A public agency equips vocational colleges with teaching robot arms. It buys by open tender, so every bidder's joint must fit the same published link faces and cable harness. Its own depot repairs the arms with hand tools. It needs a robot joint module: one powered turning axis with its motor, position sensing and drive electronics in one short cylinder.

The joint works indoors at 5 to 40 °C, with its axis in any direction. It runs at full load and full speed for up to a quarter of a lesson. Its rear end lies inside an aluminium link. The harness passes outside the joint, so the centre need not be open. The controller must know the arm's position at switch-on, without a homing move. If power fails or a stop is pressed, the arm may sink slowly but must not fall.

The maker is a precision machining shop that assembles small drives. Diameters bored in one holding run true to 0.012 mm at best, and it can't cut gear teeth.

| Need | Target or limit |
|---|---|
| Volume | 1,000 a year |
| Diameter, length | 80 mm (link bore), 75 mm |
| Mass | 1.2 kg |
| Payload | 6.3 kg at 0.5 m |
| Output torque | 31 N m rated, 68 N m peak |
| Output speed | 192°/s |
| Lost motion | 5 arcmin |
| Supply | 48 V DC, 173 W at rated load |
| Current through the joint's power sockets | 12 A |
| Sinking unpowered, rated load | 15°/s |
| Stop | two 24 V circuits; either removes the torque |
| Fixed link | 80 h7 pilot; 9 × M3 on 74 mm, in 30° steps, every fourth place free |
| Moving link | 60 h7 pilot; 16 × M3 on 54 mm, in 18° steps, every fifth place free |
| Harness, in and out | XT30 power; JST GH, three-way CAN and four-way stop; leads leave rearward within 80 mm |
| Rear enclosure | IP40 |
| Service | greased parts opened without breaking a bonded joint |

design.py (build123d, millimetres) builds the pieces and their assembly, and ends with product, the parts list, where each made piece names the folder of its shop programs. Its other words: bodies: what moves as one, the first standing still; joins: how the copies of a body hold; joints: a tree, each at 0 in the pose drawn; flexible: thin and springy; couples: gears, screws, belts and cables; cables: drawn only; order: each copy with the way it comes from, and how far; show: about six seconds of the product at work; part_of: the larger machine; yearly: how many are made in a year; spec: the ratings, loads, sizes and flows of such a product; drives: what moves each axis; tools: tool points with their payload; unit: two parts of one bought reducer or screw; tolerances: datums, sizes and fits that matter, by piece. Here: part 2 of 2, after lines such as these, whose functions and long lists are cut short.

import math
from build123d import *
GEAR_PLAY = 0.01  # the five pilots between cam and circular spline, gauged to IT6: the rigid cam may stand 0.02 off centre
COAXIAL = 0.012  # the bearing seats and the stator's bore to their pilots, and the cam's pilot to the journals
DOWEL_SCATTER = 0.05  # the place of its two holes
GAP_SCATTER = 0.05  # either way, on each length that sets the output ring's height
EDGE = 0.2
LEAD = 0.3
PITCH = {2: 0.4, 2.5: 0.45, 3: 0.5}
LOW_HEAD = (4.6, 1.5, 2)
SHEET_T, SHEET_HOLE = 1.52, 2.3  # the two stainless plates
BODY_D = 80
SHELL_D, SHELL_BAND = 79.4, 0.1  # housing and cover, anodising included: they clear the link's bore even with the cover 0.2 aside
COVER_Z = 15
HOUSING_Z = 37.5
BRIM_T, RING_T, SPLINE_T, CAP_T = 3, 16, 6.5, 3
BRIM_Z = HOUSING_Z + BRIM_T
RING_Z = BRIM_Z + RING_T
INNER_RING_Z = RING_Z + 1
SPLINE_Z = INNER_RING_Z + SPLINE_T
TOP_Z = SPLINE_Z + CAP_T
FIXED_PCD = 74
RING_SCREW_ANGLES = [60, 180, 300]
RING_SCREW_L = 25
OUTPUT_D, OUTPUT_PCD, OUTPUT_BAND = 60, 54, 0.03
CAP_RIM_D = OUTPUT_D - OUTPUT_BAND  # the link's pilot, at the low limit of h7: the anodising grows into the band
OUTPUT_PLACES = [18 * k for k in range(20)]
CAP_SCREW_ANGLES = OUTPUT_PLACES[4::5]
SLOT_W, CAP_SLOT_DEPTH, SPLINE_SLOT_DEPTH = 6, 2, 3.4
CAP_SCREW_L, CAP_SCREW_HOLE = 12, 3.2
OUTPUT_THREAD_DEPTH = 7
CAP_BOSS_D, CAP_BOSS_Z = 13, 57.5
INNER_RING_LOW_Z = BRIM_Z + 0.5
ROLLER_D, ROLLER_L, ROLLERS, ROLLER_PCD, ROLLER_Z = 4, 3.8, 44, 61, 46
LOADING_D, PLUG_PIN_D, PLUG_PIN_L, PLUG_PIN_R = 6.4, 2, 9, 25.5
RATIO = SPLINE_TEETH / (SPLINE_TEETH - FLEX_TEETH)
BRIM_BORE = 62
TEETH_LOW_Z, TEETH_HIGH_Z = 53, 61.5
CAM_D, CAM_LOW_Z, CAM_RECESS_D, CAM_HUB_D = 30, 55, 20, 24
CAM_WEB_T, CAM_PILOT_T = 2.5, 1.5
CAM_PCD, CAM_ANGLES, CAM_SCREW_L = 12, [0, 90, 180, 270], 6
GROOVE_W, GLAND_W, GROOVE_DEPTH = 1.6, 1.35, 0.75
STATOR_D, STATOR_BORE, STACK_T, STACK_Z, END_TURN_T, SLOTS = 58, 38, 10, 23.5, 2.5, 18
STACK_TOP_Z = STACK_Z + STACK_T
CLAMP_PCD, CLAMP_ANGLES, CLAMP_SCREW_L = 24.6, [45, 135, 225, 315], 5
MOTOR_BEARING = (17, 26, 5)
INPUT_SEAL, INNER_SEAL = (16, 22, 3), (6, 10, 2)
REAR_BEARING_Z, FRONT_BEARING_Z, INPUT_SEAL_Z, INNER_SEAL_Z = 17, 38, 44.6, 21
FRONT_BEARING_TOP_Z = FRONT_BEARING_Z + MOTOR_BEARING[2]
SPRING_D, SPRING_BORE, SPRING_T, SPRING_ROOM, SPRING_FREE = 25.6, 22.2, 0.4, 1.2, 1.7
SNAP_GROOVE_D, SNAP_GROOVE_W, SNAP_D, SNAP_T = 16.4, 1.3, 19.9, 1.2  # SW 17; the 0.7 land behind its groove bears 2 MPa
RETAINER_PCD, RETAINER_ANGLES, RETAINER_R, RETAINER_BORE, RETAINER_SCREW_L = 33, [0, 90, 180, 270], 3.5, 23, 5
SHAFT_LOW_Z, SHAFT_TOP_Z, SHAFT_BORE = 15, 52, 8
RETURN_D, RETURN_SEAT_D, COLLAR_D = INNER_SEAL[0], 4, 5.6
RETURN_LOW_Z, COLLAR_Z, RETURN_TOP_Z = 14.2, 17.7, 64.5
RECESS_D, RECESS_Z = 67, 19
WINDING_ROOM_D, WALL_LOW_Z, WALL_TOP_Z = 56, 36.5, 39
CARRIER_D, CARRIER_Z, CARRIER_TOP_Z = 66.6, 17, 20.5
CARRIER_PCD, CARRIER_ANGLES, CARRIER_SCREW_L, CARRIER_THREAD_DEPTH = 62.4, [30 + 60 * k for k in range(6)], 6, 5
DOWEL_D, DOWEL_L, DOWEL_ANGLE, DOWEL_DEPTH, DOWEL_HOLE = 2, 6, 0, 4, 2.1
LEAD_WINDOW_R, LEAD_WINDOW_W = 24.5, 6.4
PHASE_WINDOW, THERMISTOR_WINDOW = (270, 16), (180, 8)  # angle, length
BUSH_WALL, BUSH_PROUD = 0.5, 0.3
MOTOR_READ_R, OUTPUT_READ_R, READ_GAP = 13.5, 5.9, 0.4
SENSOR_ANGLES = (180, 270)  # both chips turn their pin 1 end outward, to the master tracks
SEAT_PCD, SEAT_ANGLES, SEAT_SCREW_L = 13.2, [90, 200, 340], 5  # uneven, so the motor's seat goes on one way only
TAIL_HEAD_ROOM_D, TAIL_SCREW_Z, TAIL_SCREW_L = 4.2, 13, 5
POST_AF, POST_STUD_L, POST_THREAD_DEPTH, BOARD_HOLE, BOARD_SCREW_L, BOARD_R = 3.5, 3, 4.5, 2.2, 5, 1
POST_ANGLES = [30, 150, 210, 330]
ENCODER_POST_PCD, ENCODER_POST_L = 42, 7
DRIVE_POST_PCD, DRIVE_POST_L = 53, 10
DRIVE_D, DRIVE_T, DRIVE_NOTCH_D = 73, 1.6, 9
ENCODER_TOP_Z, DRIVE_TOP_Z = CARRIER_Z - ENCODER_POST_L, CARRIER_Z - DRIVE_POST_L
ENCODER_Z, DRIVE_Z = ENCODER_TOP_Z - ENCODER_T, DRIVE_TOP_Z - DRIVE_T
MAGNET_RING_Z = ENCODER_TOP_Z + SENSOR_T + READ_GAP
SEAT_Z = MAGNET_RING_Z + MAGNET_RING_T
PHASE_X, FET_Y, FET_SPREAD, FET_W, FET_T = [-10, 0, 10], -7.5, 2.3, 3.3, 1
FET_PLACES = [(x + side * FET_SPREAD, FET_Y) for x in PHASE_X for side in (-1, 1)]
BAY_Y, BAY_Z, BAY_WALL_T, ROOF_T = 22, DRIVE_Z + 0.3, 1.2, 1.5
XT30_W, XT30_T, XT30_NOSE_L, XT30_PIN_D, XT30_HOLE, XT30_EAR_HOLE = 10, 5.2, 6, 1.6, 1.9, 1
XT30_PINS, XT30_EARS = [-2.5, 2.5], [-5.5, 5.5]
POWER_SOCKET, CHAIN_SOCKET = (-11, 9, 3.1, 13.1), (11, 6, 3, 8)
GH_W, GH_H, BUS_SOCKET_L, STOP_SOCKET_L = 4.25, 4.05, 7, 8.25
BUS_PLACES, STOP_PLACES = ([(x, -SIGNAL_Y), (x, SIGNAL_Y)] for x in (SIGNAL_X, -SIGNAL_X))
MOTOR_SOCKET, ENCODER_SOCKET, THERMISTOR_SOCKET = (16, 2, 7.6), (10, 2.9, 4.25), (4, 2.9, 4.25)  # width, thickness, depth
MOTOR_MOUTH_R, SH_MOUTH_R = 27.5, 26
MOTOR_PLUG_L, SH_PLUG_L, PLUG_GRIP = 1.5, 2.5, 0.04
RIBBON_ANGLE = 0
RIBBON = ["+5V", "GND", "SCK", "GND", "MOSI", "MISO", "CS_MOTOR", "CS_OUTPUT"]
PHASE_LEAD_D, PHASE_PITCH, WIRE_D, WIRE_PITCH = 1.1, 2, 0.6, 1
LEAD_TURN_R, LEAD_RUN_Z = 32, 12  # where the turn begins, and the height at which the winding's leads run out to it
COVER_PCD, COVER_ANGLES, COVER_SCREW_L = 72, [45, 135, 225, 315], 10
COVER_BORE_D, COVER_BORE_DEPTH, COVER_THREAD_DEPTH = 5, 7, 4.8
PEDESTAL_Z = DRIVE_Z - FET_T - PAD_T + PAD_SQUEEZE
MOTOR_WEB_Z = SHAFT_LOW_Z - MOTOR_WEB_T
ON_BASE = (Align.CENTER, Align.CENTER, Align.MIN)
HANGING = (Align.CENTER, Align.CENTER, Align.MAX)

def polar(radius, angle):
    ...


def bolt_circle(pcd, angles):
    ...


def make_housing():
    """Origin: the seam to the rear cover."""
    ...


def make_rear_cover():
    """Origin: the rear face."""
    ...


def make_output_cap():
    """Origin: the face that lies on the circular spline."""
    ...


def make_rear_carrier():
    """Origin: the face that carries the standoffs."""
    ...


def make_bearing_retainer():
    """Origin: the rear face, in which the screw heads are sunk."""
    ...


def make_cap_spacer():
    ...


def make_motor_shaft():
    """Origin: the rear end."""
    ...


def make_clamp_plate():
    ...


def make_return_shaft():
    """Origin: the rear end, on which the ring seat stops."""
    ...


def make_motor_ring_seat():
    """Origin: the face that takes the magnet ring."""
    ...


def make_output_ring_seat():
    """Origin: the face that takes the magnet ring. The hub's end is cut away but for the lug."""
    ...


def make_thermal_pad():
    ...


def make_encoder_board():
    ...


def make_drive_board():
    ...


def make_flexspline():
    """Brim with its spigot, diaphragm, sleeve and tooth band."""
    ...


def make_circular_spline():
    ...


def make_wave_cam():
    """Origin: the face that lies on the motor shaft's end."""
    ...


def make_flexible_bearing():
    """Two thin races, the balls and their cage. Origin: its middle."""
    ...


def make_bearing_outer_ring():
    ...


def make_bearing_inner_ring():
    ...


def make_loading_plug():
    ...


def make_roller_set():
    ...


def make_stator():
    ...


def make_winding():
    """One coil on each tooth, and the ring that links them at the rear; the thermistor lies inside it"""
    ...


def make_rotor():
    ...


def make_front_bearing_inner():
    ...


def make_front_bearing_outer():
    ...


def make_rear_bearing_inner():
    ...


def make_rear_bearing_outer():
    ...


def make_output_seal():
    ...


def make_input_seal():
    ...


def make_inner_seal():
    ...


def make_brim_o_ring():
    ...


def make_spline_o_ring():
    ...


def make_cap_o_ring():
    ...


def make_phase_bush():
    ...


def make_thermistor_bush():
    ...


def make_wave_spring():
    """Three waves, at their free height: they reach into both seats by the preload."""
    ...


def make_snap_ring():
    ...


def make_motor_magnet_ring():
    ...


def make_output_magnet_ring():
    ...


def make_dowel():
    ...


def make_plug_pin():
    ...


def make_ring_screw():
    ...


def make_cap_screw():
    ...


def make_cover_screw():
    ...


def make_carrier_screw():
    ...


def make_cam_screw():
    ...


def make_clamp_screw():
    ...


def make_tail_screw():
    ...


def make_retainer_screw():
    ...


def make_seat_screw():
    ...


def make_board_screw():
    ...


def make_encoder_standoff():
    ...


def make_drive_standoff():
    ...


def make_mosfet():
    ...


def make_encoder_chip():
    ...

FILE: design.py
def keyed_nose():
    """The section in which an XT30's two halves join: two corners are cut, so they go together one way only."""
    with BuildSketch(Plane.XZ) as nose:
        with Locations((0, XT30_T / 2)):
            Rectangle(XT30_W - 1.2, XT30_T - 1.2)
        chamfer(nose.vertices().group_by(Axis.X)[0], 1.2)
    return nose.sketch


def xt30_socket(body, ears, legs, female):
    """It lies on z = 0 with its body's front at y = 0, and faces +y."""
    with BuildPart() as socket:
        Box(XT30_W, body, XT30_T, align=(Align.CENTER, Align.MAX, Align.MIN))
        if female:
            extrude(mirror(keyed_nose(), Plane.YZ, mode=Mode.PRIVATE), XT30_NOSE_L, dir=(0, 1, 0))
            with Locations([(x, 0, XT30_T / 2) for x in XT30_PINS]):
                Cylinder(XT30_PIN_D / 2, XT30_NOSE_L, rotation=(-90, 0, 0), align=ON_BASE, mode=Mode.SUBTRACT)
        else:
            extrude(keyed_nose(), XT30_NOSE_L, dir=(0, -1, 0), mode=Mode.SUBTRACT)
        with Locations([(x, -legs, XT30_T / 2) for x in XT30_PINS]):
            Cylinder(XT30_PIN_D / 2, XT30_T / 2 + DRIVE_T + 0.3, align=HANGING)
            Box(XT30_PIN_D + 0.1, XT30_PIN_D + 0.1, XT30_PIN_D + 0.1)
            Cylinder(XT30_PIN_D / 2, legs - 1.5, rotation=(-90, 0, 0), align=ON_BASE)
        with Locations([(x, -ears, 0) for x in XT30_EARS]):
            Box(1.2, 2, 1, align=ON_BASE)
            Box(0.5, 0.6, DRIVE_T, align=HANGING)
    return socket.part


def make_power_socket():
    return xt30_socket(*POWER_SOCKET[1:], female=False)


def make_chain_socket():
    return xt30_socket(*CHAIN_SOCKET[1:], female=True)


def wafer_room(width, thickness):
    """The mouth of a wafer socket, with the rib that keys it."""
    with BuildSketch() as room:
        Rectangle(width - 1, thickness - 1)
        with Locations((0, (thickness - 1) / 2)):
            Rectangle(width - 2.4, 1, mode=Mode.SUBTRACT)
    return room.sketch


def wafer_socket(width, thickness, depth):
    """Its mouth lies on z = 0 and opens upward."""
    with BuildPart() as socket:
        Box(width, thickness, depth, align=HANGING)
        extrude(wafer_room(width, thickness), 1 - depth, mode=Mode.SUBTRACT)
    return socket.part


def wafer_plug(width, thickness, depth, length):
    """It fits the socket of these sizes, and stands out of it by length."""
    with BuildPart() as plug:
        Box(width - 1 + PLUG_GRIP, thickness - 0.1, length, align=ON_BASE)
        extrude(wafer_room(width + PLUG_GRIP, thickness), 1.5 - depth)
    return plug.part


def make_motor_socket():
    return wafer_socket(*MOTOR_SOCKET)


def make_motor_plug():
    return wafer_plug(*MOTOR_SOCKET, MOTOR_PLUG_L)


def make_bus_socket():
    return wafer_socket(BUS_SOCKET_L, GH_W, GH_H)


def make_stop_socket():
    return wafer_socket(STOP_SOCKET_L, GH_W, GH_H)


def make_encoder_socket():
    return wafer_socket(*ENCODER_SOCKET)


def make_encoder_plug():
    return wafer_plug(*ENCODER_SOCKET, SH_PLUG_L)


def make_thermistor_socket():
    return wafer_socket(*THERMISTOR_SOCKET)


def make_thermistor_plug():
    return wafer_plug(*THERMISTOR_SOCKET, SH_PLUG_L)


# ======== Assembly


def level(z, flipped=False):
    return Location((0, 0, z), (180 * flipped, 0, 0))


def round_places(pcd, angles, z, flipped=False):
    return [Pos(x, y) * level(z, flipped) for x, y in bolt_circle(pcd, angles)]


def window_place(angle):
    return Location((*polar(LEAD_WINDOW_R, angle), CARRIER_Z - BUSH_PROUD), (0, 0, angle))


def facing_out(angle, radius, z, turn=-90):
    """The place of a socket that lies on a board with its mouth outward: under it, or with turn 90 on top of it."""
    return Location((*polar(radius, angle), z), (0, 0, angle)) * Rot(0, 90, 0) * Rot(0, 0, turn)


MOTOR_PLUG_Z, SH_PLUG_Z, RIBBON_Z = DRIVE_Z - MOTOR_SOCKET[1] / 2, DRIVE_Z - ENCODER_SOCKET[1] / 2, ENCODER_TOP_Z + ENCODER_SOCKET[1] / 2
MOTOR_SOCKET_PLACE = facing_out(PHASE_WINDOW[0], MOTOR_MOUTH_R, MOTOR_PLUG_Z)
THERMISTOR_PLACE = facing_out(THERMISTOR_WINDOW[0], SH_MOUTH_R, SH_PLUG_Z)
RIBBON_PLACES = [facing_out(RIBBON_ANGLE, SH_MOUTH_R, RIBBON_Z, turn=90), facing_out(RIBBON_ANGLE, SH_MOUTH_R, SH_PLUG_Z)]
SENSOR_PLACES = [polar(radius, angle) for radius, angle in zip((MOTOR_READ_R, OUTPUT_READ_R), SENSOR_ANGLES)]

if __name__ == "__main__":
    ring_screw, cap_screw, cover_screw, carrier_screw = make_ring_screw(), make_cap_screw(), make_cover_screw(), make_carrier_screw()
    cam_screw, clamp_screw, board_screw = make_cam_screw(), make_clamp_screw(), make_board_screw()
    cap_spacer, retainer_screw, seat_screw, brim_o_ring = make_cap_spacer(), make_retainer_screw(), make_seat_screw(), make_brim_o_ring()
    encoder_standoff, drive_standoff, mosfet, encoder_chip = make_encoder_standoff(), make_drive_standoff(), make_mosfet(), make_encoder_chip()
    stop_socket, bus_socket, encoder_socket, encoder_plug = make_stop_socket(), make_bus_socket(), make_encoder_socket(), make_encoder_plug()
    assembly = Compound(children=[
        level(COVER_Z) * make_housing(),  # Housing-1
        level(0) * make_rear_cover(),  # Rear cover-1
        level(SPLINE_Z) * make_output_cap(),  # Output cap-1
        level(CARRIER_Z) * make_rear_carrier(),  # Rear carrier-1
        level(CARRIER_Z - SHEET_T) * make_bearing_retainer(),  # Bearing retainer-1
        *[place * cap_spacer for place in round_places(OUTPUT_PCD, CAP_SCREW_ANGLES, SPLINE_Z - SPLINE_SLOT_DEPTH)],  # Cap spacer
        level(SHAFT_LOW_Z) * make_motor_shaft(),  # Motor shaft-1
        level(STACK_TOP_Z) * make_clamp_plate(),  # Clamp plate-1
        level(RETURN_LOW_Z) * make_return_shaft(),  # Return shaft-1
        level(SEAT_Z) * make_motor_ring_seat(),  # Motor ring seat-1
        level(SEAT_Z) * make_output_ring_seat(),  # Output ring seat-1
        level(ENCODER_Z) * make_encoder_board(),  # Encoder board-1
        level(DRIVE_Z) * make_drive_board(),  # Drive board-1
        Location((0, FET_Y, PEDESTAL_Z)) * make_thermal_pad(),  # Thermal pad-1
        level(HOUSING_Z) * make_flexspline(),  # Flexspline-1
        level(INNER_RING_Z) * make_circular_spline(),  # Circular spline-1
        level(SHAFT_TOP_Z) * make_wave_cam(),  # Wave cam-1
        level((CAM_LOW_Z + TEETH_HIGH_Z) / 2) * make_flexible_bearing(),  # Flexible bearing-1
        level(BRIM_Z) * make_bearing_outer_ring(),  # Bearing outer ring-1
        level(BRIM_Z) * make_bearing_inner_ring(),  # Bearing inner ring-1
        level(BRIM_Z) * make_loading_plug(),  # Loading plug-1
        Location((0, PLUG_PIN_R, INNER_RING_LOW_Z)) * make_plug_pin(),  # Plug pin-1
        level(ROLLER_Z) * make_roller_set(),  # Roller set-1
        level(RING_Z - EDGE, flipped=True) * make_output_seal(),  # Output seal-1
        level(STACK_Z) * make_stator(),  # Stator-1
        level(STACK_Z) * make_winding(),  # Winding-1
        level(STACK_Z) * make_rotor(),  # Rotor-1
        level(FRONT_BEARING_Z) * make_front_bearing_inner(),  # Front bearing inner-1
        level(FRONT_BEARING_Z) * make_front_bearing_outer(),  # Front bearing outer-1
        level(REAR_BEARING_Z) * make_rear_bearing_inner(),  # Rear bearing inner-1
        level(REAR_BEARING_Z) * make_rear_bearing_outer(),  # Rear bearing outer-1
        level(FRONT_BEARING_TOP_Z + (SPRING_ROOM - SPRING_FREE) / 2) * make_wave_spring(),  # Wave spring-1
        level(REAR_BEARING_Z - SNAP_T) * make_snap_ring(),  # Snap ring-1
        level(INPUT_SEAL_Z) * make_input_seal(),  # Input seal-1
        level(INNER_SEAL_Z) * make_inner_seal(),  # Inner seal-1
        *[level(z) * brim_o_ring for z in (HOUSING_Z - GROOVE_DEPTH / 2, BRIM_Z + GROOVE_DEPTH / 2)],  # Brim O-ring
        level(INNER_RING_Z - GROOVE_DEPTH / 2) * make_spline_o_ring(),  # Spline O-ring-1
        level(SPLINE_Z - GROOVE_DEPTH / 2) * make_cap_o_ring(),  # Cap O-ring-1
        window_place(PHASE_WINDOW[0]) * make_phase_bush(),  # Phase bush-1
        window_place(THERMISTOR_WINDOW[0]) * make_thermistor_bush(),  # Thermistor bush-1
        level(MAGNET_RING_Z) * make_motor_magnet_ring(),  # Motor magnet ring-1
        level(MAGNET_RING_Z) * make_output_magnet_ring(),  # Output magnet ring-1
        Location((*polar(CARRIER_PCD / 2, DOWEL_ANGLE), RECESS_Z + DOWEL_DEPTH - DOWEL_L)) * make_dowel(),  # Dowel-1
        *[place * ring_screw for place in round_places(FIXED_PCD, RING_SCREW_ANGLES, RING_Z)],  # Ring screw
        *[place * cap_screw for place in round_places(OUTPUT_PCD, CAP_SCREW_ANGLES, TOP_Z - CAP_SLOT_DEPTH)],  # Cap screw
        *[place * cover_screw for place in round_places(COVER_PCD, COVER_ANGLES, COVER_BORE_DEPTH, flipped=True)],  # Cover screw
        *[place * carrier_screw for place in round_places(CARRIER_PCD, CARRIER_ANGLES, CARRIER_Z, flipped=True)],  # Carrier screw
        *[place * retainer_screw for place in round_places(RETAINER_PCD, RETAINER_ANGLES, CARRIER_Z - SHEET_T, flipped=True)],  # Retainer screw
        *[place * cam_screw for place in round_places(CAM_PCD, CAM_ANGLES, SHAFT_TOP_Z + CAM_WEB_T)],  # Cam screw
        *[place * clamp_screw for place in round_places(CLAMP_PCD, CLAMP_ANGLES, STACK_TOP_Z + SHEET_T)],  # Clamp screw
        *[place * seat_screw for place in round_places(SEAT_PCD, SEAT_ANGLES, MOTOR_WEB_Z, flipped=True)],  # Seat screw
        level(TAIL_SCREW_Z, flipped=True) * make_tail_screw(),  # Tail screw-1
        *[place * encoder_standoff for place in round_places(ENCODER_POST_PCD, POST_ANGLES, CARRIER_Z)],  # Encoder standoff
        *[place * drive_standoff for place in round_places(DRIVE_POST_PCD, POST_ANGLES, CARRIER_Z)],  # Drive standoff
        *[place * board_screw for place in round_places(ENCODER_POST_PCD, POST_ANGLES, ENCODER_Z, flipped=True)],  # Board screw
        *[place * board_screw for place in round_places(DRIVE_POST_PCD, POST_ANGLES, DRIVE_Z, flipped=True)],  # Board screw
        *[Location((x, y, ENCODER_TOP_Z)) * encoder_chip for x, y in SENSOR_PLACES],  # Encoder chip
        *[Location((x, y, DRIVE_Z - FET_T)) * mosfet for x, y in FET_PLACES],  # MOSFET
        Location((POWER_SOCKET[0], BAY_Y, DRIVE_Z), (0, 180, 0)) * make_power_socket(),  # Power socket-1
        Location((CHAIN_SOCKET[0], BAY_Y, DRIVE_Z), (0, 180, 0)) * make_chain_socket(),  # Chain socket-1
        *[Location((x, y, DRIVE_Z - GH_H), (180, 0, 90)) * bus_socket for x, y in BUS_PLACES],  # Bus socket
        *[Location((x, y, DRIVE_Z - GH_H), (180, 0, -90)) * stop_socket for x, y in STOP_PLACES],  # Stop socket
        MOTOR_SOCKET_PLACE * make_motor_socket(),  # Motor socket-1
        MOTOR_SOCKET_PLACE * make_motor_plug(),  # Motor plug-1
        THERMISTOR_PLACE * make_thermistor_socket(),  # Thermistor socket-1
        THERMISTOR_PLACE * make_thermistor_plug(),  # Thermistor plug-1
        *[place * encoder_socket for place in RIBBON_PLACES],  # Encoder socket
        *[place * encoder_plug for place in RIBBON_PLACES],  # Encoder plug
    ])


UP, DOWN = [0, 0, 1], [0, 0, -1]
WINDING_Z = STACK_Z - END_TURN_T
DOWEL_AT = polar(CARRIER_PCD / 2, DOWEL_ANGLE)
REAR_RACE_Z, FRONT_RACE_Z = (z + MOTOR_BEARING[2] / 2 for z in (REAR_BEARING_Z, FRONT_BEARING_Z))
GEAR_SET = "strain wave reducer, size 17 hat type, 200 and 202 teeth"
OUTPUT_BEARING = "crossed roller bearing 47x80x17 for size 17 hat type"
FLANGED_BEARING = "flanged ball bearing F6803-ZZ, 17x26x5"
STATOR = "frameless motor stator 58x10, 48 V 150 W, with thermistor"


def copies(name, count, first=1):
    return [f"{name}-{k}" for k in range(first, first + count)]


def put(names, way, travel):
    return {"put": [names] if isinstance(names, str) else names, "from": way, "travel": travel}


def thread(size, start, end, male=False):
    return {"male": male, "d": size, "pitch": PITCH[size], "from": list(start), "to": list(end)}


def standoff_threads(length):
    return [thread(2, (0, 0, 0), (0, 0, POST_STUD_L), male=True), thread(2, (0, 0, -length), (0, 0, POST_THREAD_DEPTH - length))]


def skin(diameter, z, datum):
    """A point on a round face, in a piece whose origin lies at the height datum; it lies between the holes."""
    return [*polar(diameter / 2, 15), z - datum]


def outward(angle):
    return [*polar(1, angle), 0]


def rim_lead(angle, offset, plug_r, plug_z, run_z, start_r=None):
    """From its plug under the drive board outward, in a half turn round the rim and back at run_z: to start_r, or else up through its window to the winding."""
    def at(radius, z):
        (x, y), (u, v) = polar(radius, angle), polar(offset, angle + 90)
        return [x + u, y + v, z]

    bend, out, back = (run_z - plug_z) / 2, outward(angle), outward(angle + 180)
    way = [(at(plug_r, plug_z), out), (at(LEAD_TURN_R, plug_z), out), (at(LEAD_TURN_R + bend, plug_z + bend), UP), (at(LEAD_TURN_R, run_z), back)]
    if start_r:
        way += [(at(start_r, run_z), back)]
    else:
        way += [(at(LEAD_WINDOW_R + bend, run_z), back), (at(LEAD_WINDOW_R, run_z + bend), UP), (at(LEAD_WINDOW_R, WINDING_Z), UP)]
    return [["frame", point, direction] for point, direction in way]


def side_by_side(count, pitch):
    return [pitch * (k - (count - 1) / 2) for k in range(count)]


ON_DRIVE_BOARD = [*copies("MOSFET", 6), "Power socket-1", "Chain socket-1", *copies("Bus socket", 2), *copies("Stop socket", 2),
                  "Motor socket-1", "Thermistor socket-1", "Encoder socket-2"]

product = {
    "name": "Robot joint module, 80 mm, strain wave",
    "yearly": 1000,
    "pieces": {
        "Housing": {"folder": "housing", "material": "aluminium 6061-T6", "finish": "anodised aluminium"},
        "Rear cover": {"folder": "rear_cover", "material": "aluminium 6061-T6", "finish": "matte anodised aluminium"},
        "Output cap": {"folder": "output_cap", "material": "aluminium 6061-T6", "finish": "anodised aluminium"},
        "Rear carrier": {"folder": "rear_carrier", "material": "aluminium 6061-T6", "finish": "aluminium"},
        "Bearing retainer": {"folder": "bearing_retainer", "material": "stainless steel 304", "finish": "stainless steel"},
        "Cap spacer": {"folder": "cap_spacer", "material": "stainless steel 303", "finish": "stainless steel"},
        "Motor shaft": {"folder": "motor_shaft", "material": "alloy steel 42CrMo4", "finish": "blackened steel"},
        "Clamp plate": {"folder": "clamp_plate", "material": "stainless steel 304", "finish": "stainless steel"},
        "Return shaft": {"folder": "return_shaft", "material": "hardened shaft steel", "finish": "steel"},
        "Motor ring seat": {"folder": "motor_ring_seat", "material": "aluminium 6061-T6", "finish": "aluminium"},
        "Output ring seat": {"folder": "output_ring_seat", "material": "aluminium 6061-T6", "finish": "aluminium"},
        "Encoder board": {"folder": "encoder_board", "material": "FR4", "finish": "green plastic"},
        "Drive board": {"folder": "drive_board", "material": "FR4", "finish": "green plastic"},
        "Thermal pad": {"folder": "thermal_pad", "material": "silicone", "finish": "blue rubber"},
        "Flexspline": {"bought": GEAR_SET, "material": "steel", "finish": "steel", "grams": 61},
        "Circular spline": {"bought": GEAR_SET, "material": "ductile iron", "finish": "steel", "grams": 58},
        "Wave cam": {"bought": GEAR_SET, "material": "steel", "finish": "steel", "grams": 31},
        "Flexible bearing": {"bought": GEAR_SET, "material": "steel", "finish": "steel", "grams": 19},
        "Bearing outer ring": {"bought": OUTPUT_BEARING, "material": "steel", "finish": "blackened steel", "grams": 205},
        "Bearing inner ring": {"bought": OUTPUT_BEARING, "material": "steel", "finish": "blackened steel", "grams": 123,
                               "threads": [thread(3, (x, y, INNER_RING_Z - BRIM_Z), (x, y, INNER_RING_Z - BRIM_Z - OUTPUT_THREAD_DEPTH))
                                           for x, y in bolt_circle(OUTPUT_PCD, OUTPUT_PLACES)]},
        "Loading plug": {"bought": OUTPUT_BEARING, "material": "steel", "finish": "steel", "grams": 1.1},
        "Plug pin": {"bought": OUTPUT_BEARING, "material": "steel", "finish": "steel", "grams": 0.2},
        "Roller set": {"bought": OUTPUT_BEARING, "material": "steel", "finish": "steel", "grams": 17},
        "Output seal": {"bought": "lip seal 60x68x4 NBR", "material": "rubber NBR", "finish": "dark grey rubber", "grams": 4},
        "Stator": {"bought": STATOR, "material": "electrical steel M270-35A", "finish": "steel", "grams": 65},
        "Winding": {"bought": STATOR, "material": "copper", "finish": "copper", "grams": 42},
        "Rotor": {"bought": "frameless motor rotor 37.2x30x10, 16 NdFeB poles", "material": "steel", "finish": "nickel", "grams": 27},
        "Front bearing inner": {"bought": "BEARING 6803"},
        "Front bearing outer": {"bought": "BEARING 6803"},
        "Rear bearing inner": {"bought": FLANGED_BEARING, "material": "steel", "finish": "steel", "grams": 3},
        "Rear bearing outer": {"bought": FLANGED_BEARING, "material": "steel", "finish": "steel", "grams": 5.8},
        "Wave spring": {"bought": "wave spring washer 22.2x25.6x0.4, three waves", "material": "spring steel", "finish": "blackened steel", "grams": 0.4, "flexible": True},
        "Snap ring": {"bought": "snap ring SW 17, circlip without lugs", "material": "spring steel", "finish": "blackened steel", "grams": 0.9, "flexible": True},
        "Input seal": {"bought": "lip seal 16x22x3 FKM", "material": "rubber FKM", "finish": "brown rubber", "grams": 1},
        "Inner seal": {"bought": "lip seal 6x10x2 FKM", "material": "rubber FKM", "finish": "brown rubber", "grams": 0.3},
        "Brim O-ring": {"bought": "ORING 66x1"},
        "Spline O-ring": {"bought": "ORING 47x1"},
        "Cap O-ring": {"bought": "ORING 44x1"},
        "Phase bush": {"bought": "silicone sleeving 12x0.5, slit and cut to length", "material": "silicone", "finish": "black rubber", "grams": 0.1},
        "Thermistor bush": {"bought": "silicone sleeving 6x0.5, slit and cut to length", "material": "silicone", "finish": "black rubber", "grams": 0.05},
        "Motor magnet ring": {"bought": "two-track encoder magnet ring 20x34, 32 pole pairs", "material": "steel", "finish": "dark brown plastic", "grams": 4},
        "Output magnet ring": {"bought": "two-track encoder magnet ring 7x18.5, 16 pole pairs", "material": "steel", "finish": "dark brown plastic", "grams": 1.5},
        "Dowel": {"bought": f"ISO2338 {DOWEL_D}x{DOWEL_L}"},
        "Ring screw": {"bought": f"ISO4762 M3x{RING_SCREW_L}", "finish": "blackened steel"},
        "Cap screw": {"bought": f"low small-head socket screw M3x{CAP_SCREW_L}, head {LOW_HEAD[0]}x{LOW_HEAD[1]}", "material": "steel", "finish": "zinc steel", "grams": 0.7,
                      "threads": [thread(3, (0, 0, 0), (0, 0, -CAP_SCREW_L), male=True)]},
        "Cover screw": {"bought": f"ISO4762 M2.5x{COVER_SCREW_L}"},
        "Carrier screw": {"bought": f"ISO4762 M2x{CARRIER_SCREW_L}"},
        "Retainer screw": {"bought": f"ISO10642 M2x{RETAINER_SCREW_L}"},
        "Cam screw": {"bought": f"ISO4762 M2x{CAM_SCREW_L}"},
        "Clamp screw": {"bought": f"ISO4762 M2x{CLAMP_SCREW_L}"},
        "Seat screw": {"bought": f"ISO10642 M2x{SEAT_SCREW_L}"},
        "Tail screw": {"bought": f"ISO4762 M2x{TAIL_SCREW_L}"},
        "Board screw": {"bought": f"ISO7045 M2x{BOARD_SCREW_L}"},
        "Encoder standoff": {"bought": f"brass hexagon standoff M2x{ENCODER_POST_L}, male-female", "material": "brass", "finish": "brass", "grams": 0.6,
                             "threads": standoff_threads(ENCODER_POST_L)},
        "Drive standoff": {"bought": f"brass hexagon standoff M2x{DRIVE_POST_L}, male-female", "material": "brass", "finish": "brass", "grams": 0.9,
                           "threads": standoff_threads(DRIVE_POST_L)},
        "Encoder chip": {"bought": "Hall encoder chip iC-MU150, DFN16, 5 V", "finish": "black plastic", "grams": 0.1},
        "MOSFET": {"bought": "MOSFET CSD19537Q3 100 V 50 A", "finish": "black plastic", "grams": 0.1},
        "Power socket": {"bought": "socket XT30PW-M, 15 A", "finish": "yellow plastic", "grams": 1.3},
        "Chain socket": {"bought": "socket XT30PW-F, 15 A", "finish": "yellow plastic", "grams": 1.3},
        "Bus socket": {"bought": "socket JST BM03B-GHS", "finish": "ivory plastic", "grams": 0.2},
        "Stop socket": {"bought": "socket JST BM04B-GHS", "finish": "ivory plastic", "grams": 0.2},
        "Motor socket": {"bought": "socket Molex Pico-Lock 205338-0006, 5 A a contact", "finish": "black plastic", "grams": 0.5},
        "Motor plug": {"bought": "plug Molex Pico-Lock 2.0, six-way, 5 A a contact", "finish": "black plastic", "grams": 0.3},
        "Thermistor socket": {"bought": "socket JST SM02B-SRSS", "finish": "ivory plastic", "grams": 0.1},
        "Thermistor plug": {"bought": "plug JST SHR-02V", "finish": "white plastic", "grams": 0.1},
        "Encoder socket": {"bought": "socket JST SM08B-SRSS", "finish": "ivory plastic", "grams": 0.2},
        "Encoder plug": {"bought": "plug JST SHR-08V", "finish": "white plastic", "grams": 0.1},
    },
    "bodies": {
        "frame": ["Housing-1"],
        "output": ["Output cap-1", "Circular spline-1", "Bearing inner ring-1", "Cap O-ring-1", "Return shaft-1", "Output ring seat-1",
                   "Output magnet ring-1", "Tail screw-1", "Loading plug-1", "Plug pin-1", "Spline O-ring-1",
                   *copies("Cap spacer", 4), *copies("Cap screw", 4)],
        "rotor": ["Motor shaft-1", "Rotor-1", "Clamp plate-1", "Wave cam-1", "Flexible bearing-1", "Snap ring-1", "Inner seal-1", "Motor ring seat-1",
                  "Motor magnet ring-1", "Front bearing inner-1", "Rear bearing inner-1", *copies("Clamp screw", 4), *copies("Cam screw", 4),
                  *copies("Seat screw", 3)],
    },
    # Glue on shafts and in bores is retaining compound; the thermal pad sticks by its own tack. Every screw and standoff has thread locker.
    # Seals are drawn size on size; their own oversize makes the press
    "joins": [
        ["Stator-1", "Housing-1", "glue"],
        ["Input seal-1", "Housing-1", "press"],
        ["Dowel-1", "Housing-1", "glue"],
        ["Output seal-1", "Bearing outer ring-1", "press"],
        ["Rotor-1", "Motor shaft-1", "glue"],
        ["Front bearing inner-1", "Motor shaft-1", "press"],
        ["Rear bearing inner-1", "Motor shaft-1", "press"],
        ["Snap ring-1", "Motor shaft-1", "snap"],
        ["Inner seal-1", "Motor shaft-1", "press"],
        ["Motor magnet ring-1", "Motor ring seat-1", "glue"],
        ["Return shaft-1", "Output cap-1", "press"],
        ["Output magnet ring-1", "Output ring seat-1", "glue"],
        ["Thermal pad-1", "Rear cover-1", "glue"],
        *[[bush, "Rear carrier-1", "glue"] for bush in ("Phase bush-1", "Thermistor bush-1")],  # the same silicone adhesive anchors the leads
        *[[part, "Encoder board-1", "solder"] for part in [*copies("Encoder chip", 2), "Encoder socket-1"]],
        *[[part, "Drive board-1", "solder"] for part in ON_DRIVE_BOARD],
        ["Motor plug-1", "Motor socket-1", "press"],
        ["Thermistor plug-1", "Thermistor socket-1", "press"],
        *[[plug, socket, "press"] for plug, socket in zip(copies("Encoder plug", 2), copies("Encoder socket", 2))],
    ],
    "joints": [
        {"name": "output", "type": "hinge", "on": "frame", "moves": "output", "at": [0, 0, ROLLER_Z], "axis": UP},
        {"name": "motor", "type": "hinge", "on": "frame", "moves": "rotor", "at": [0, 0, FRONT_BEARING_Z], "axis": UP},
    ],
    "couples": [{"follows": "motor", "drive": "output", "ratio": RATIO, "between": ["Flexible bearing-1", "Circular spline-1"], "unit": True}],
    # 0.45 N m at 3.6 A and 0.98 N m at 7.8 A, through 101:1 at 70%; 3,230 rpm at the motor
    "drives": [{"joint": "output", "by": ["Stator-1", "Rotor-1"], "rated": 31, "peak": 68, "speed": 192, "brake": False}],
    "tools": [{"on": "Output cap-1", "at": [0, 0, TOP_Z], "payload_kg": 6.3}],
    # 48 V, 3.6 A rated and 7.8 A peak: from the robot's supply, fuse and contactor to the power socket; the chain socket passes it on (15 A in all).
    # 8 V, 0.2 A: step-down converter on the drive board, on between 30 and 57 V; feeds the regulators and, through both stop relays, the gate drivers.
    # 5 V, 0.19 A: regulator on the drive board; feeds both encoder chips through the ribbon, and the 3.3 V regulator.
    # 3.3 V, 0.07 A: regulator on the drive board; feeds the controller, the current amplifiers and the CAN transceiver.
    # Motor: three-phase MOSFET bridge, motor socket; two contacts (10 A) and two 0.34 mm2 leads a phase.
    # Winding thermistor: the controller's analogue input, thermistor socket, one pair.
    # Motor and output encoder: the controller's SPI, eight-way ribbon.
    # CAN: transceiver on the drive board, both bus sockets; the last joint of a chain takes a 120 ohm plug.
    # Stop button: outside; its two contacts each switch an isolated 24 V, 5 mA channel, which the two stop sockets chain from joint to joint.
    # Either channel, when open, takes the gate drivers' supply away; the controller tells a relay that sticks.
    # Braking: this short module has no holding brake. Without the gate drivers' supply (stop, loose plug, power cut, over 57 V)
    # three MOSFETs short the winding, and need no supply for it: the rated load then sinks at about 10 degrees a second.
    # These three and the two stop relays still need types and places on the drive board.
    # The robot's supply takes the energy of normal braking; if it is cut off, the shorted winding does (20 J warm it by 1.2 K).
    "cables": [
        *[{"d": PHASE_LEAD_D, "finish": f"{('red', 'yellow', 'black')[k // 2]} rubber",
           "through": rim_lead(PHASE_WINDOW[0], offset, MOTOR_MOUTH_R + MOTOR_PLUG_L, MOTOR_PLUG_Z, LEAD_RUN_Z)}
          for k, offset in enumerate(side_by_side(6, PHASE_PITCH))],
        *[{"d": WIRE_D, "finish": "white plastic", "through": rim_lead(THERMISTOR_WINDOW[0], offset, SH_MOUTH_R + SH_PLUG_L, SH_PLUG_Z, LEAD_RUN_Z)}
          for offset in side_by_side(2, WIRE_PITCH)],
        *[{"d": WIRE_D, "finish": "grey plastic", "through": rim_lead(RIBBON_ANGLE, offset, SH_MOUTH_R + SH_PLUG_L, SH_PLUG_Z, RIBBON_Z, SH_MOUTH_R + SH_PLUG_L)}
          for offset in side_by_side(len(RIBBON), WIRE_PITCH)],
    ],
    # Service of the gear and output bearing runs the other way, and breaks no bond: with the boards off and the tail screw out, the cap lifts off with its shaft.
    "order": [
        {"put": ["Housing-1"]},
        put("Input seal-1", DOWN, 40),
        put(["Stator-1", "Winding-1"], DOWN, 30),
        put("Dowel-1", DOWN, 15),
        {"group": "carrier", "steps": [
            {"put": ["Rear carrier-1"]},
            put(["Rear bearing inner-1", "Rear bearing outer-1"], DOWN, 10),
            put("Bearing retainer-1", DOWN, 10),
            put(copies("Retainer screw", 4), DOWN, 10)]},
        {"group": "rotor", "steps": [
            {"put": ["Motor shaft-1"]},
            put("Rotor-1", UP, 35),
            put("Clamp plate-1", UP, 25),
            put(copies("Clamp screw", 4), UP, 25),
            put(["Front bearing inner-1", "Front bearing outer-1"], UP, 20),
            put("Inner seal-1", DOWN, 15),
            put("@carrier", DOWN, 15),
            put("Snap ring-1", DOWN, 10)]},
        put("Wave spring-1", DOWN, 35),
        put("@rotor", DOWN, 45),  # on a guide against the magnets' pull; the leads are drawn through the carrier's windows first
        put(copies("Carrier screw", 6), DOWN, 15),
        put(["Phase bush-1", "Thermistor bush-1"], DOWN, 12),
        put("Brim O-ring-1", UP, 20),
        put("Flexspline-1", UP, 20),
        put("Brim O-ring-2", UP, 25),
        {"group": "output bearing", "steps": [
            {"put": ["Bearing outer ring-1", "Bearing inner ring-1", "Roller set-1", "Loading plug-1", "Plug pin-1"]},
            put("Output seal-1", UP, 10)]},
        put("@output bearing", UP, 25),
        put(copies("Ring screw", 3), UP, 35),
        put("Spline O-ring-1", UP, 10),
        put("Circular spline-1", UP, 15),
        put(["Wave cam-1", "Flexible bearing-1"], UP, 20),
        put(copies("Cam screw", 4), UP, 20),
        {"group": "motor encoder ring", "steps": [{"put": ["Motor ring seat-1"]}, put("Motor magnet ring-1", DOWN, 5)]},
        put("@motor encoder ring", DOWN, 15),
        put(copies("Seat screw", 3), DOWN, 15),
        put("Cap O-ring-1", UP, 5),
        put(copies("Cap spacer", 4), UP, 8),
        {"group": "cap", "steps": [{"put": ["Output cap-1"]}, put("Return shaft-1", DOWN, 10)]},
        put("@cap", UP, 55),
        put(copies("Cap screw", 4), UP, 20),
        {"group": "output encoder ring", "steps": [{"put": ["Output ring seat-1"]}, put("Output magnet ring-1", DOWN, 5)]},
        put("@output encoder ring", DOWN, 20),
        put("Tail screw-1", DOWN, 15),
        put(copies("Encoder standoff", 4), DOWN, 20),
        put(copies("Drive standoff", 4), DOWN, 20),
        {"group": "encoder board", "steps": [
            {"put": ["Encoder board-1"]},
            put([*copies("Encoder chip", 2), "Encoder socket-1"], UP, 5),
            put("Encoder plug-1", outward(RIBBON_ANGLE), 4)]},
        put("@encoder board", DOWN, 15),
        put(copies("Board screw", 4), DOWN, 15),
        {"group": "drive board", "steps": [{"put": ["Drive board-1"]}, put(ON_DRIVE_BOARD, DOWN, 8)]},
        put("@drive board", DOWN, 15),  # the three plugs hang outside its rim
        put(copies("Board screw", 4, first=5), DOWN, 15),
        put("Motor plug-1", outward(PHASE_WINDOW[0]), 7),
        put("Thermistor plug-1", outward(THERMISTOR_WINDOW[0]), 4),
        put("Encoder plug-2", outward(RIBBON_ANGLE), 4),
        {"group": "cover", "steps": [{"put": ["Rear cover-1"]}, put("Thermal pad-1", UP, 15)]},
        put("@cover", DOWN, 20),
        put(copies("Cover screw", 4), DOWN, 20),
    ],

    "show": [
        {"move": {"output": 90}, "seconds": 1.2},
        {"move": {"output": -135}, "seconds": 2},
        {"move": {"output": 225}, "seconds": 2.8},
    ],
    # The gear's pilots and the bearing seats are fine turned or ground in one holding, and gauged; the gear set's own pilots are ground to H6.
    "tolerances": {
        "Housing": {"general": "ISO 2768-mK", "features": [
            {"at": skin(BRIM_BORE - GEAR_PLAY, WALL_TOP_Z - 2 * LEAD, COVER_Z), "size": "js6"},
            {"at": skin(STATOR_D, CARRIER_TOP_Z, COVER_Z), "size": "H6", "position": COAXIAL},
            {"at": skin(MOTOR_BEARING[1], FRONT_RACE_Z, COVER_Z), "size": "H7", "position": COAXIAL},
            {"at": [*DOWEL_AT, RECESS_Z + DOWEL_DEPTH / 2 - COVER_Z], "position": DOWEL_SCATTER},
            *[{"at": skin(SHELL_D, z, COVER_Z), "size": [-SHELL_BAND, SHELL_BAND]} for z in (COVER_Z + 2, HOUSING_Z - 2)]]},
        "Rear cover": {"general": "ISO 2768-mK", "features": [
            {"at": skin(SHELL_D, COVER_Z / 2, 0), "size": [-SHELL_BAND, SHELL_BAND]}]},
        "Rear carrier": {"general": "ISO 2768-mK", "features": [
            {"at": skin(STATOR_D - GEAR_PLAY, CARRIER_TOP_Z - 2 * LEAD, CARRIER_Z), "size": "js6"},
            {"at": skin(MOTOR_BEARING[1], REAR_RACE_Z, CARRIER_Z), "size": "H7", "position": COAXIAL},
            {"at": [*DOWEL_AT, (RECESS_Z - CARRIER_Z) / 2], "position": DOWEL_SCATTER}]},
        "Motor shaft": {"general": "ISO 2768-mK", "features": [
            {"at": skin(INPUT_SEAL[0] - GEAR_PLAY, SHAFT_TOP_Z - 2 * LEAD, SHAFT_LOW_Z), "size": [0, GEAR_PLAY], "position": COAXIAL}]},
        "Return shaft": {"general": "ISO 2768-fH", "features": [
            {"at": skin(RETURN_D, CAP_BOSS_Z, RETURN_LOW_Z), "size": "h6"},
            {"at": skin(RETURN_D / 2, RETURN_TOP_Z, RETURN_LOW_Z), "place": GAP_SCATTER}]},
        "Output cap": {"general": "ISO 2768-mK", "features": [
            {"at": skin(CAP_RIM_D, TOP_Z - CAP_T / 2, SPLINE_Z), "size": [0, OUTPUT_BAND]},
            {"at": skin(RETURN_D / 2, RETURN_TOP_Z, SPLINE_Z), "place": GAP_SCATTER}]},
        "Output ring seat": {"general": "ISO 2768-mK", "features": [{"at": skin(2 * OUTPUT_READ_R, SEAT_Z, SEAT_Z), "place": GAP_SCATTER}]},
    },
    "part_of": "robot arm",
    "spec": {
        "grams": 1000,
        "size": [BODY_D, BODY_D, TOP_Z],
        "volts": 48,
        "watts": 173,
        # The torque passes through the links' own screws, 16 at the output and 9 more at the fixed ring; by friction each face holds about 230 N m.
        "mates": [["Housing-1", f"PCD {FIXED_PCD}"], ["Output cap-1", f"PCD {OUTPUT_PCD}"]],
        "loads": [{"joint": "output", "newton_metres": 68}],
    },
}
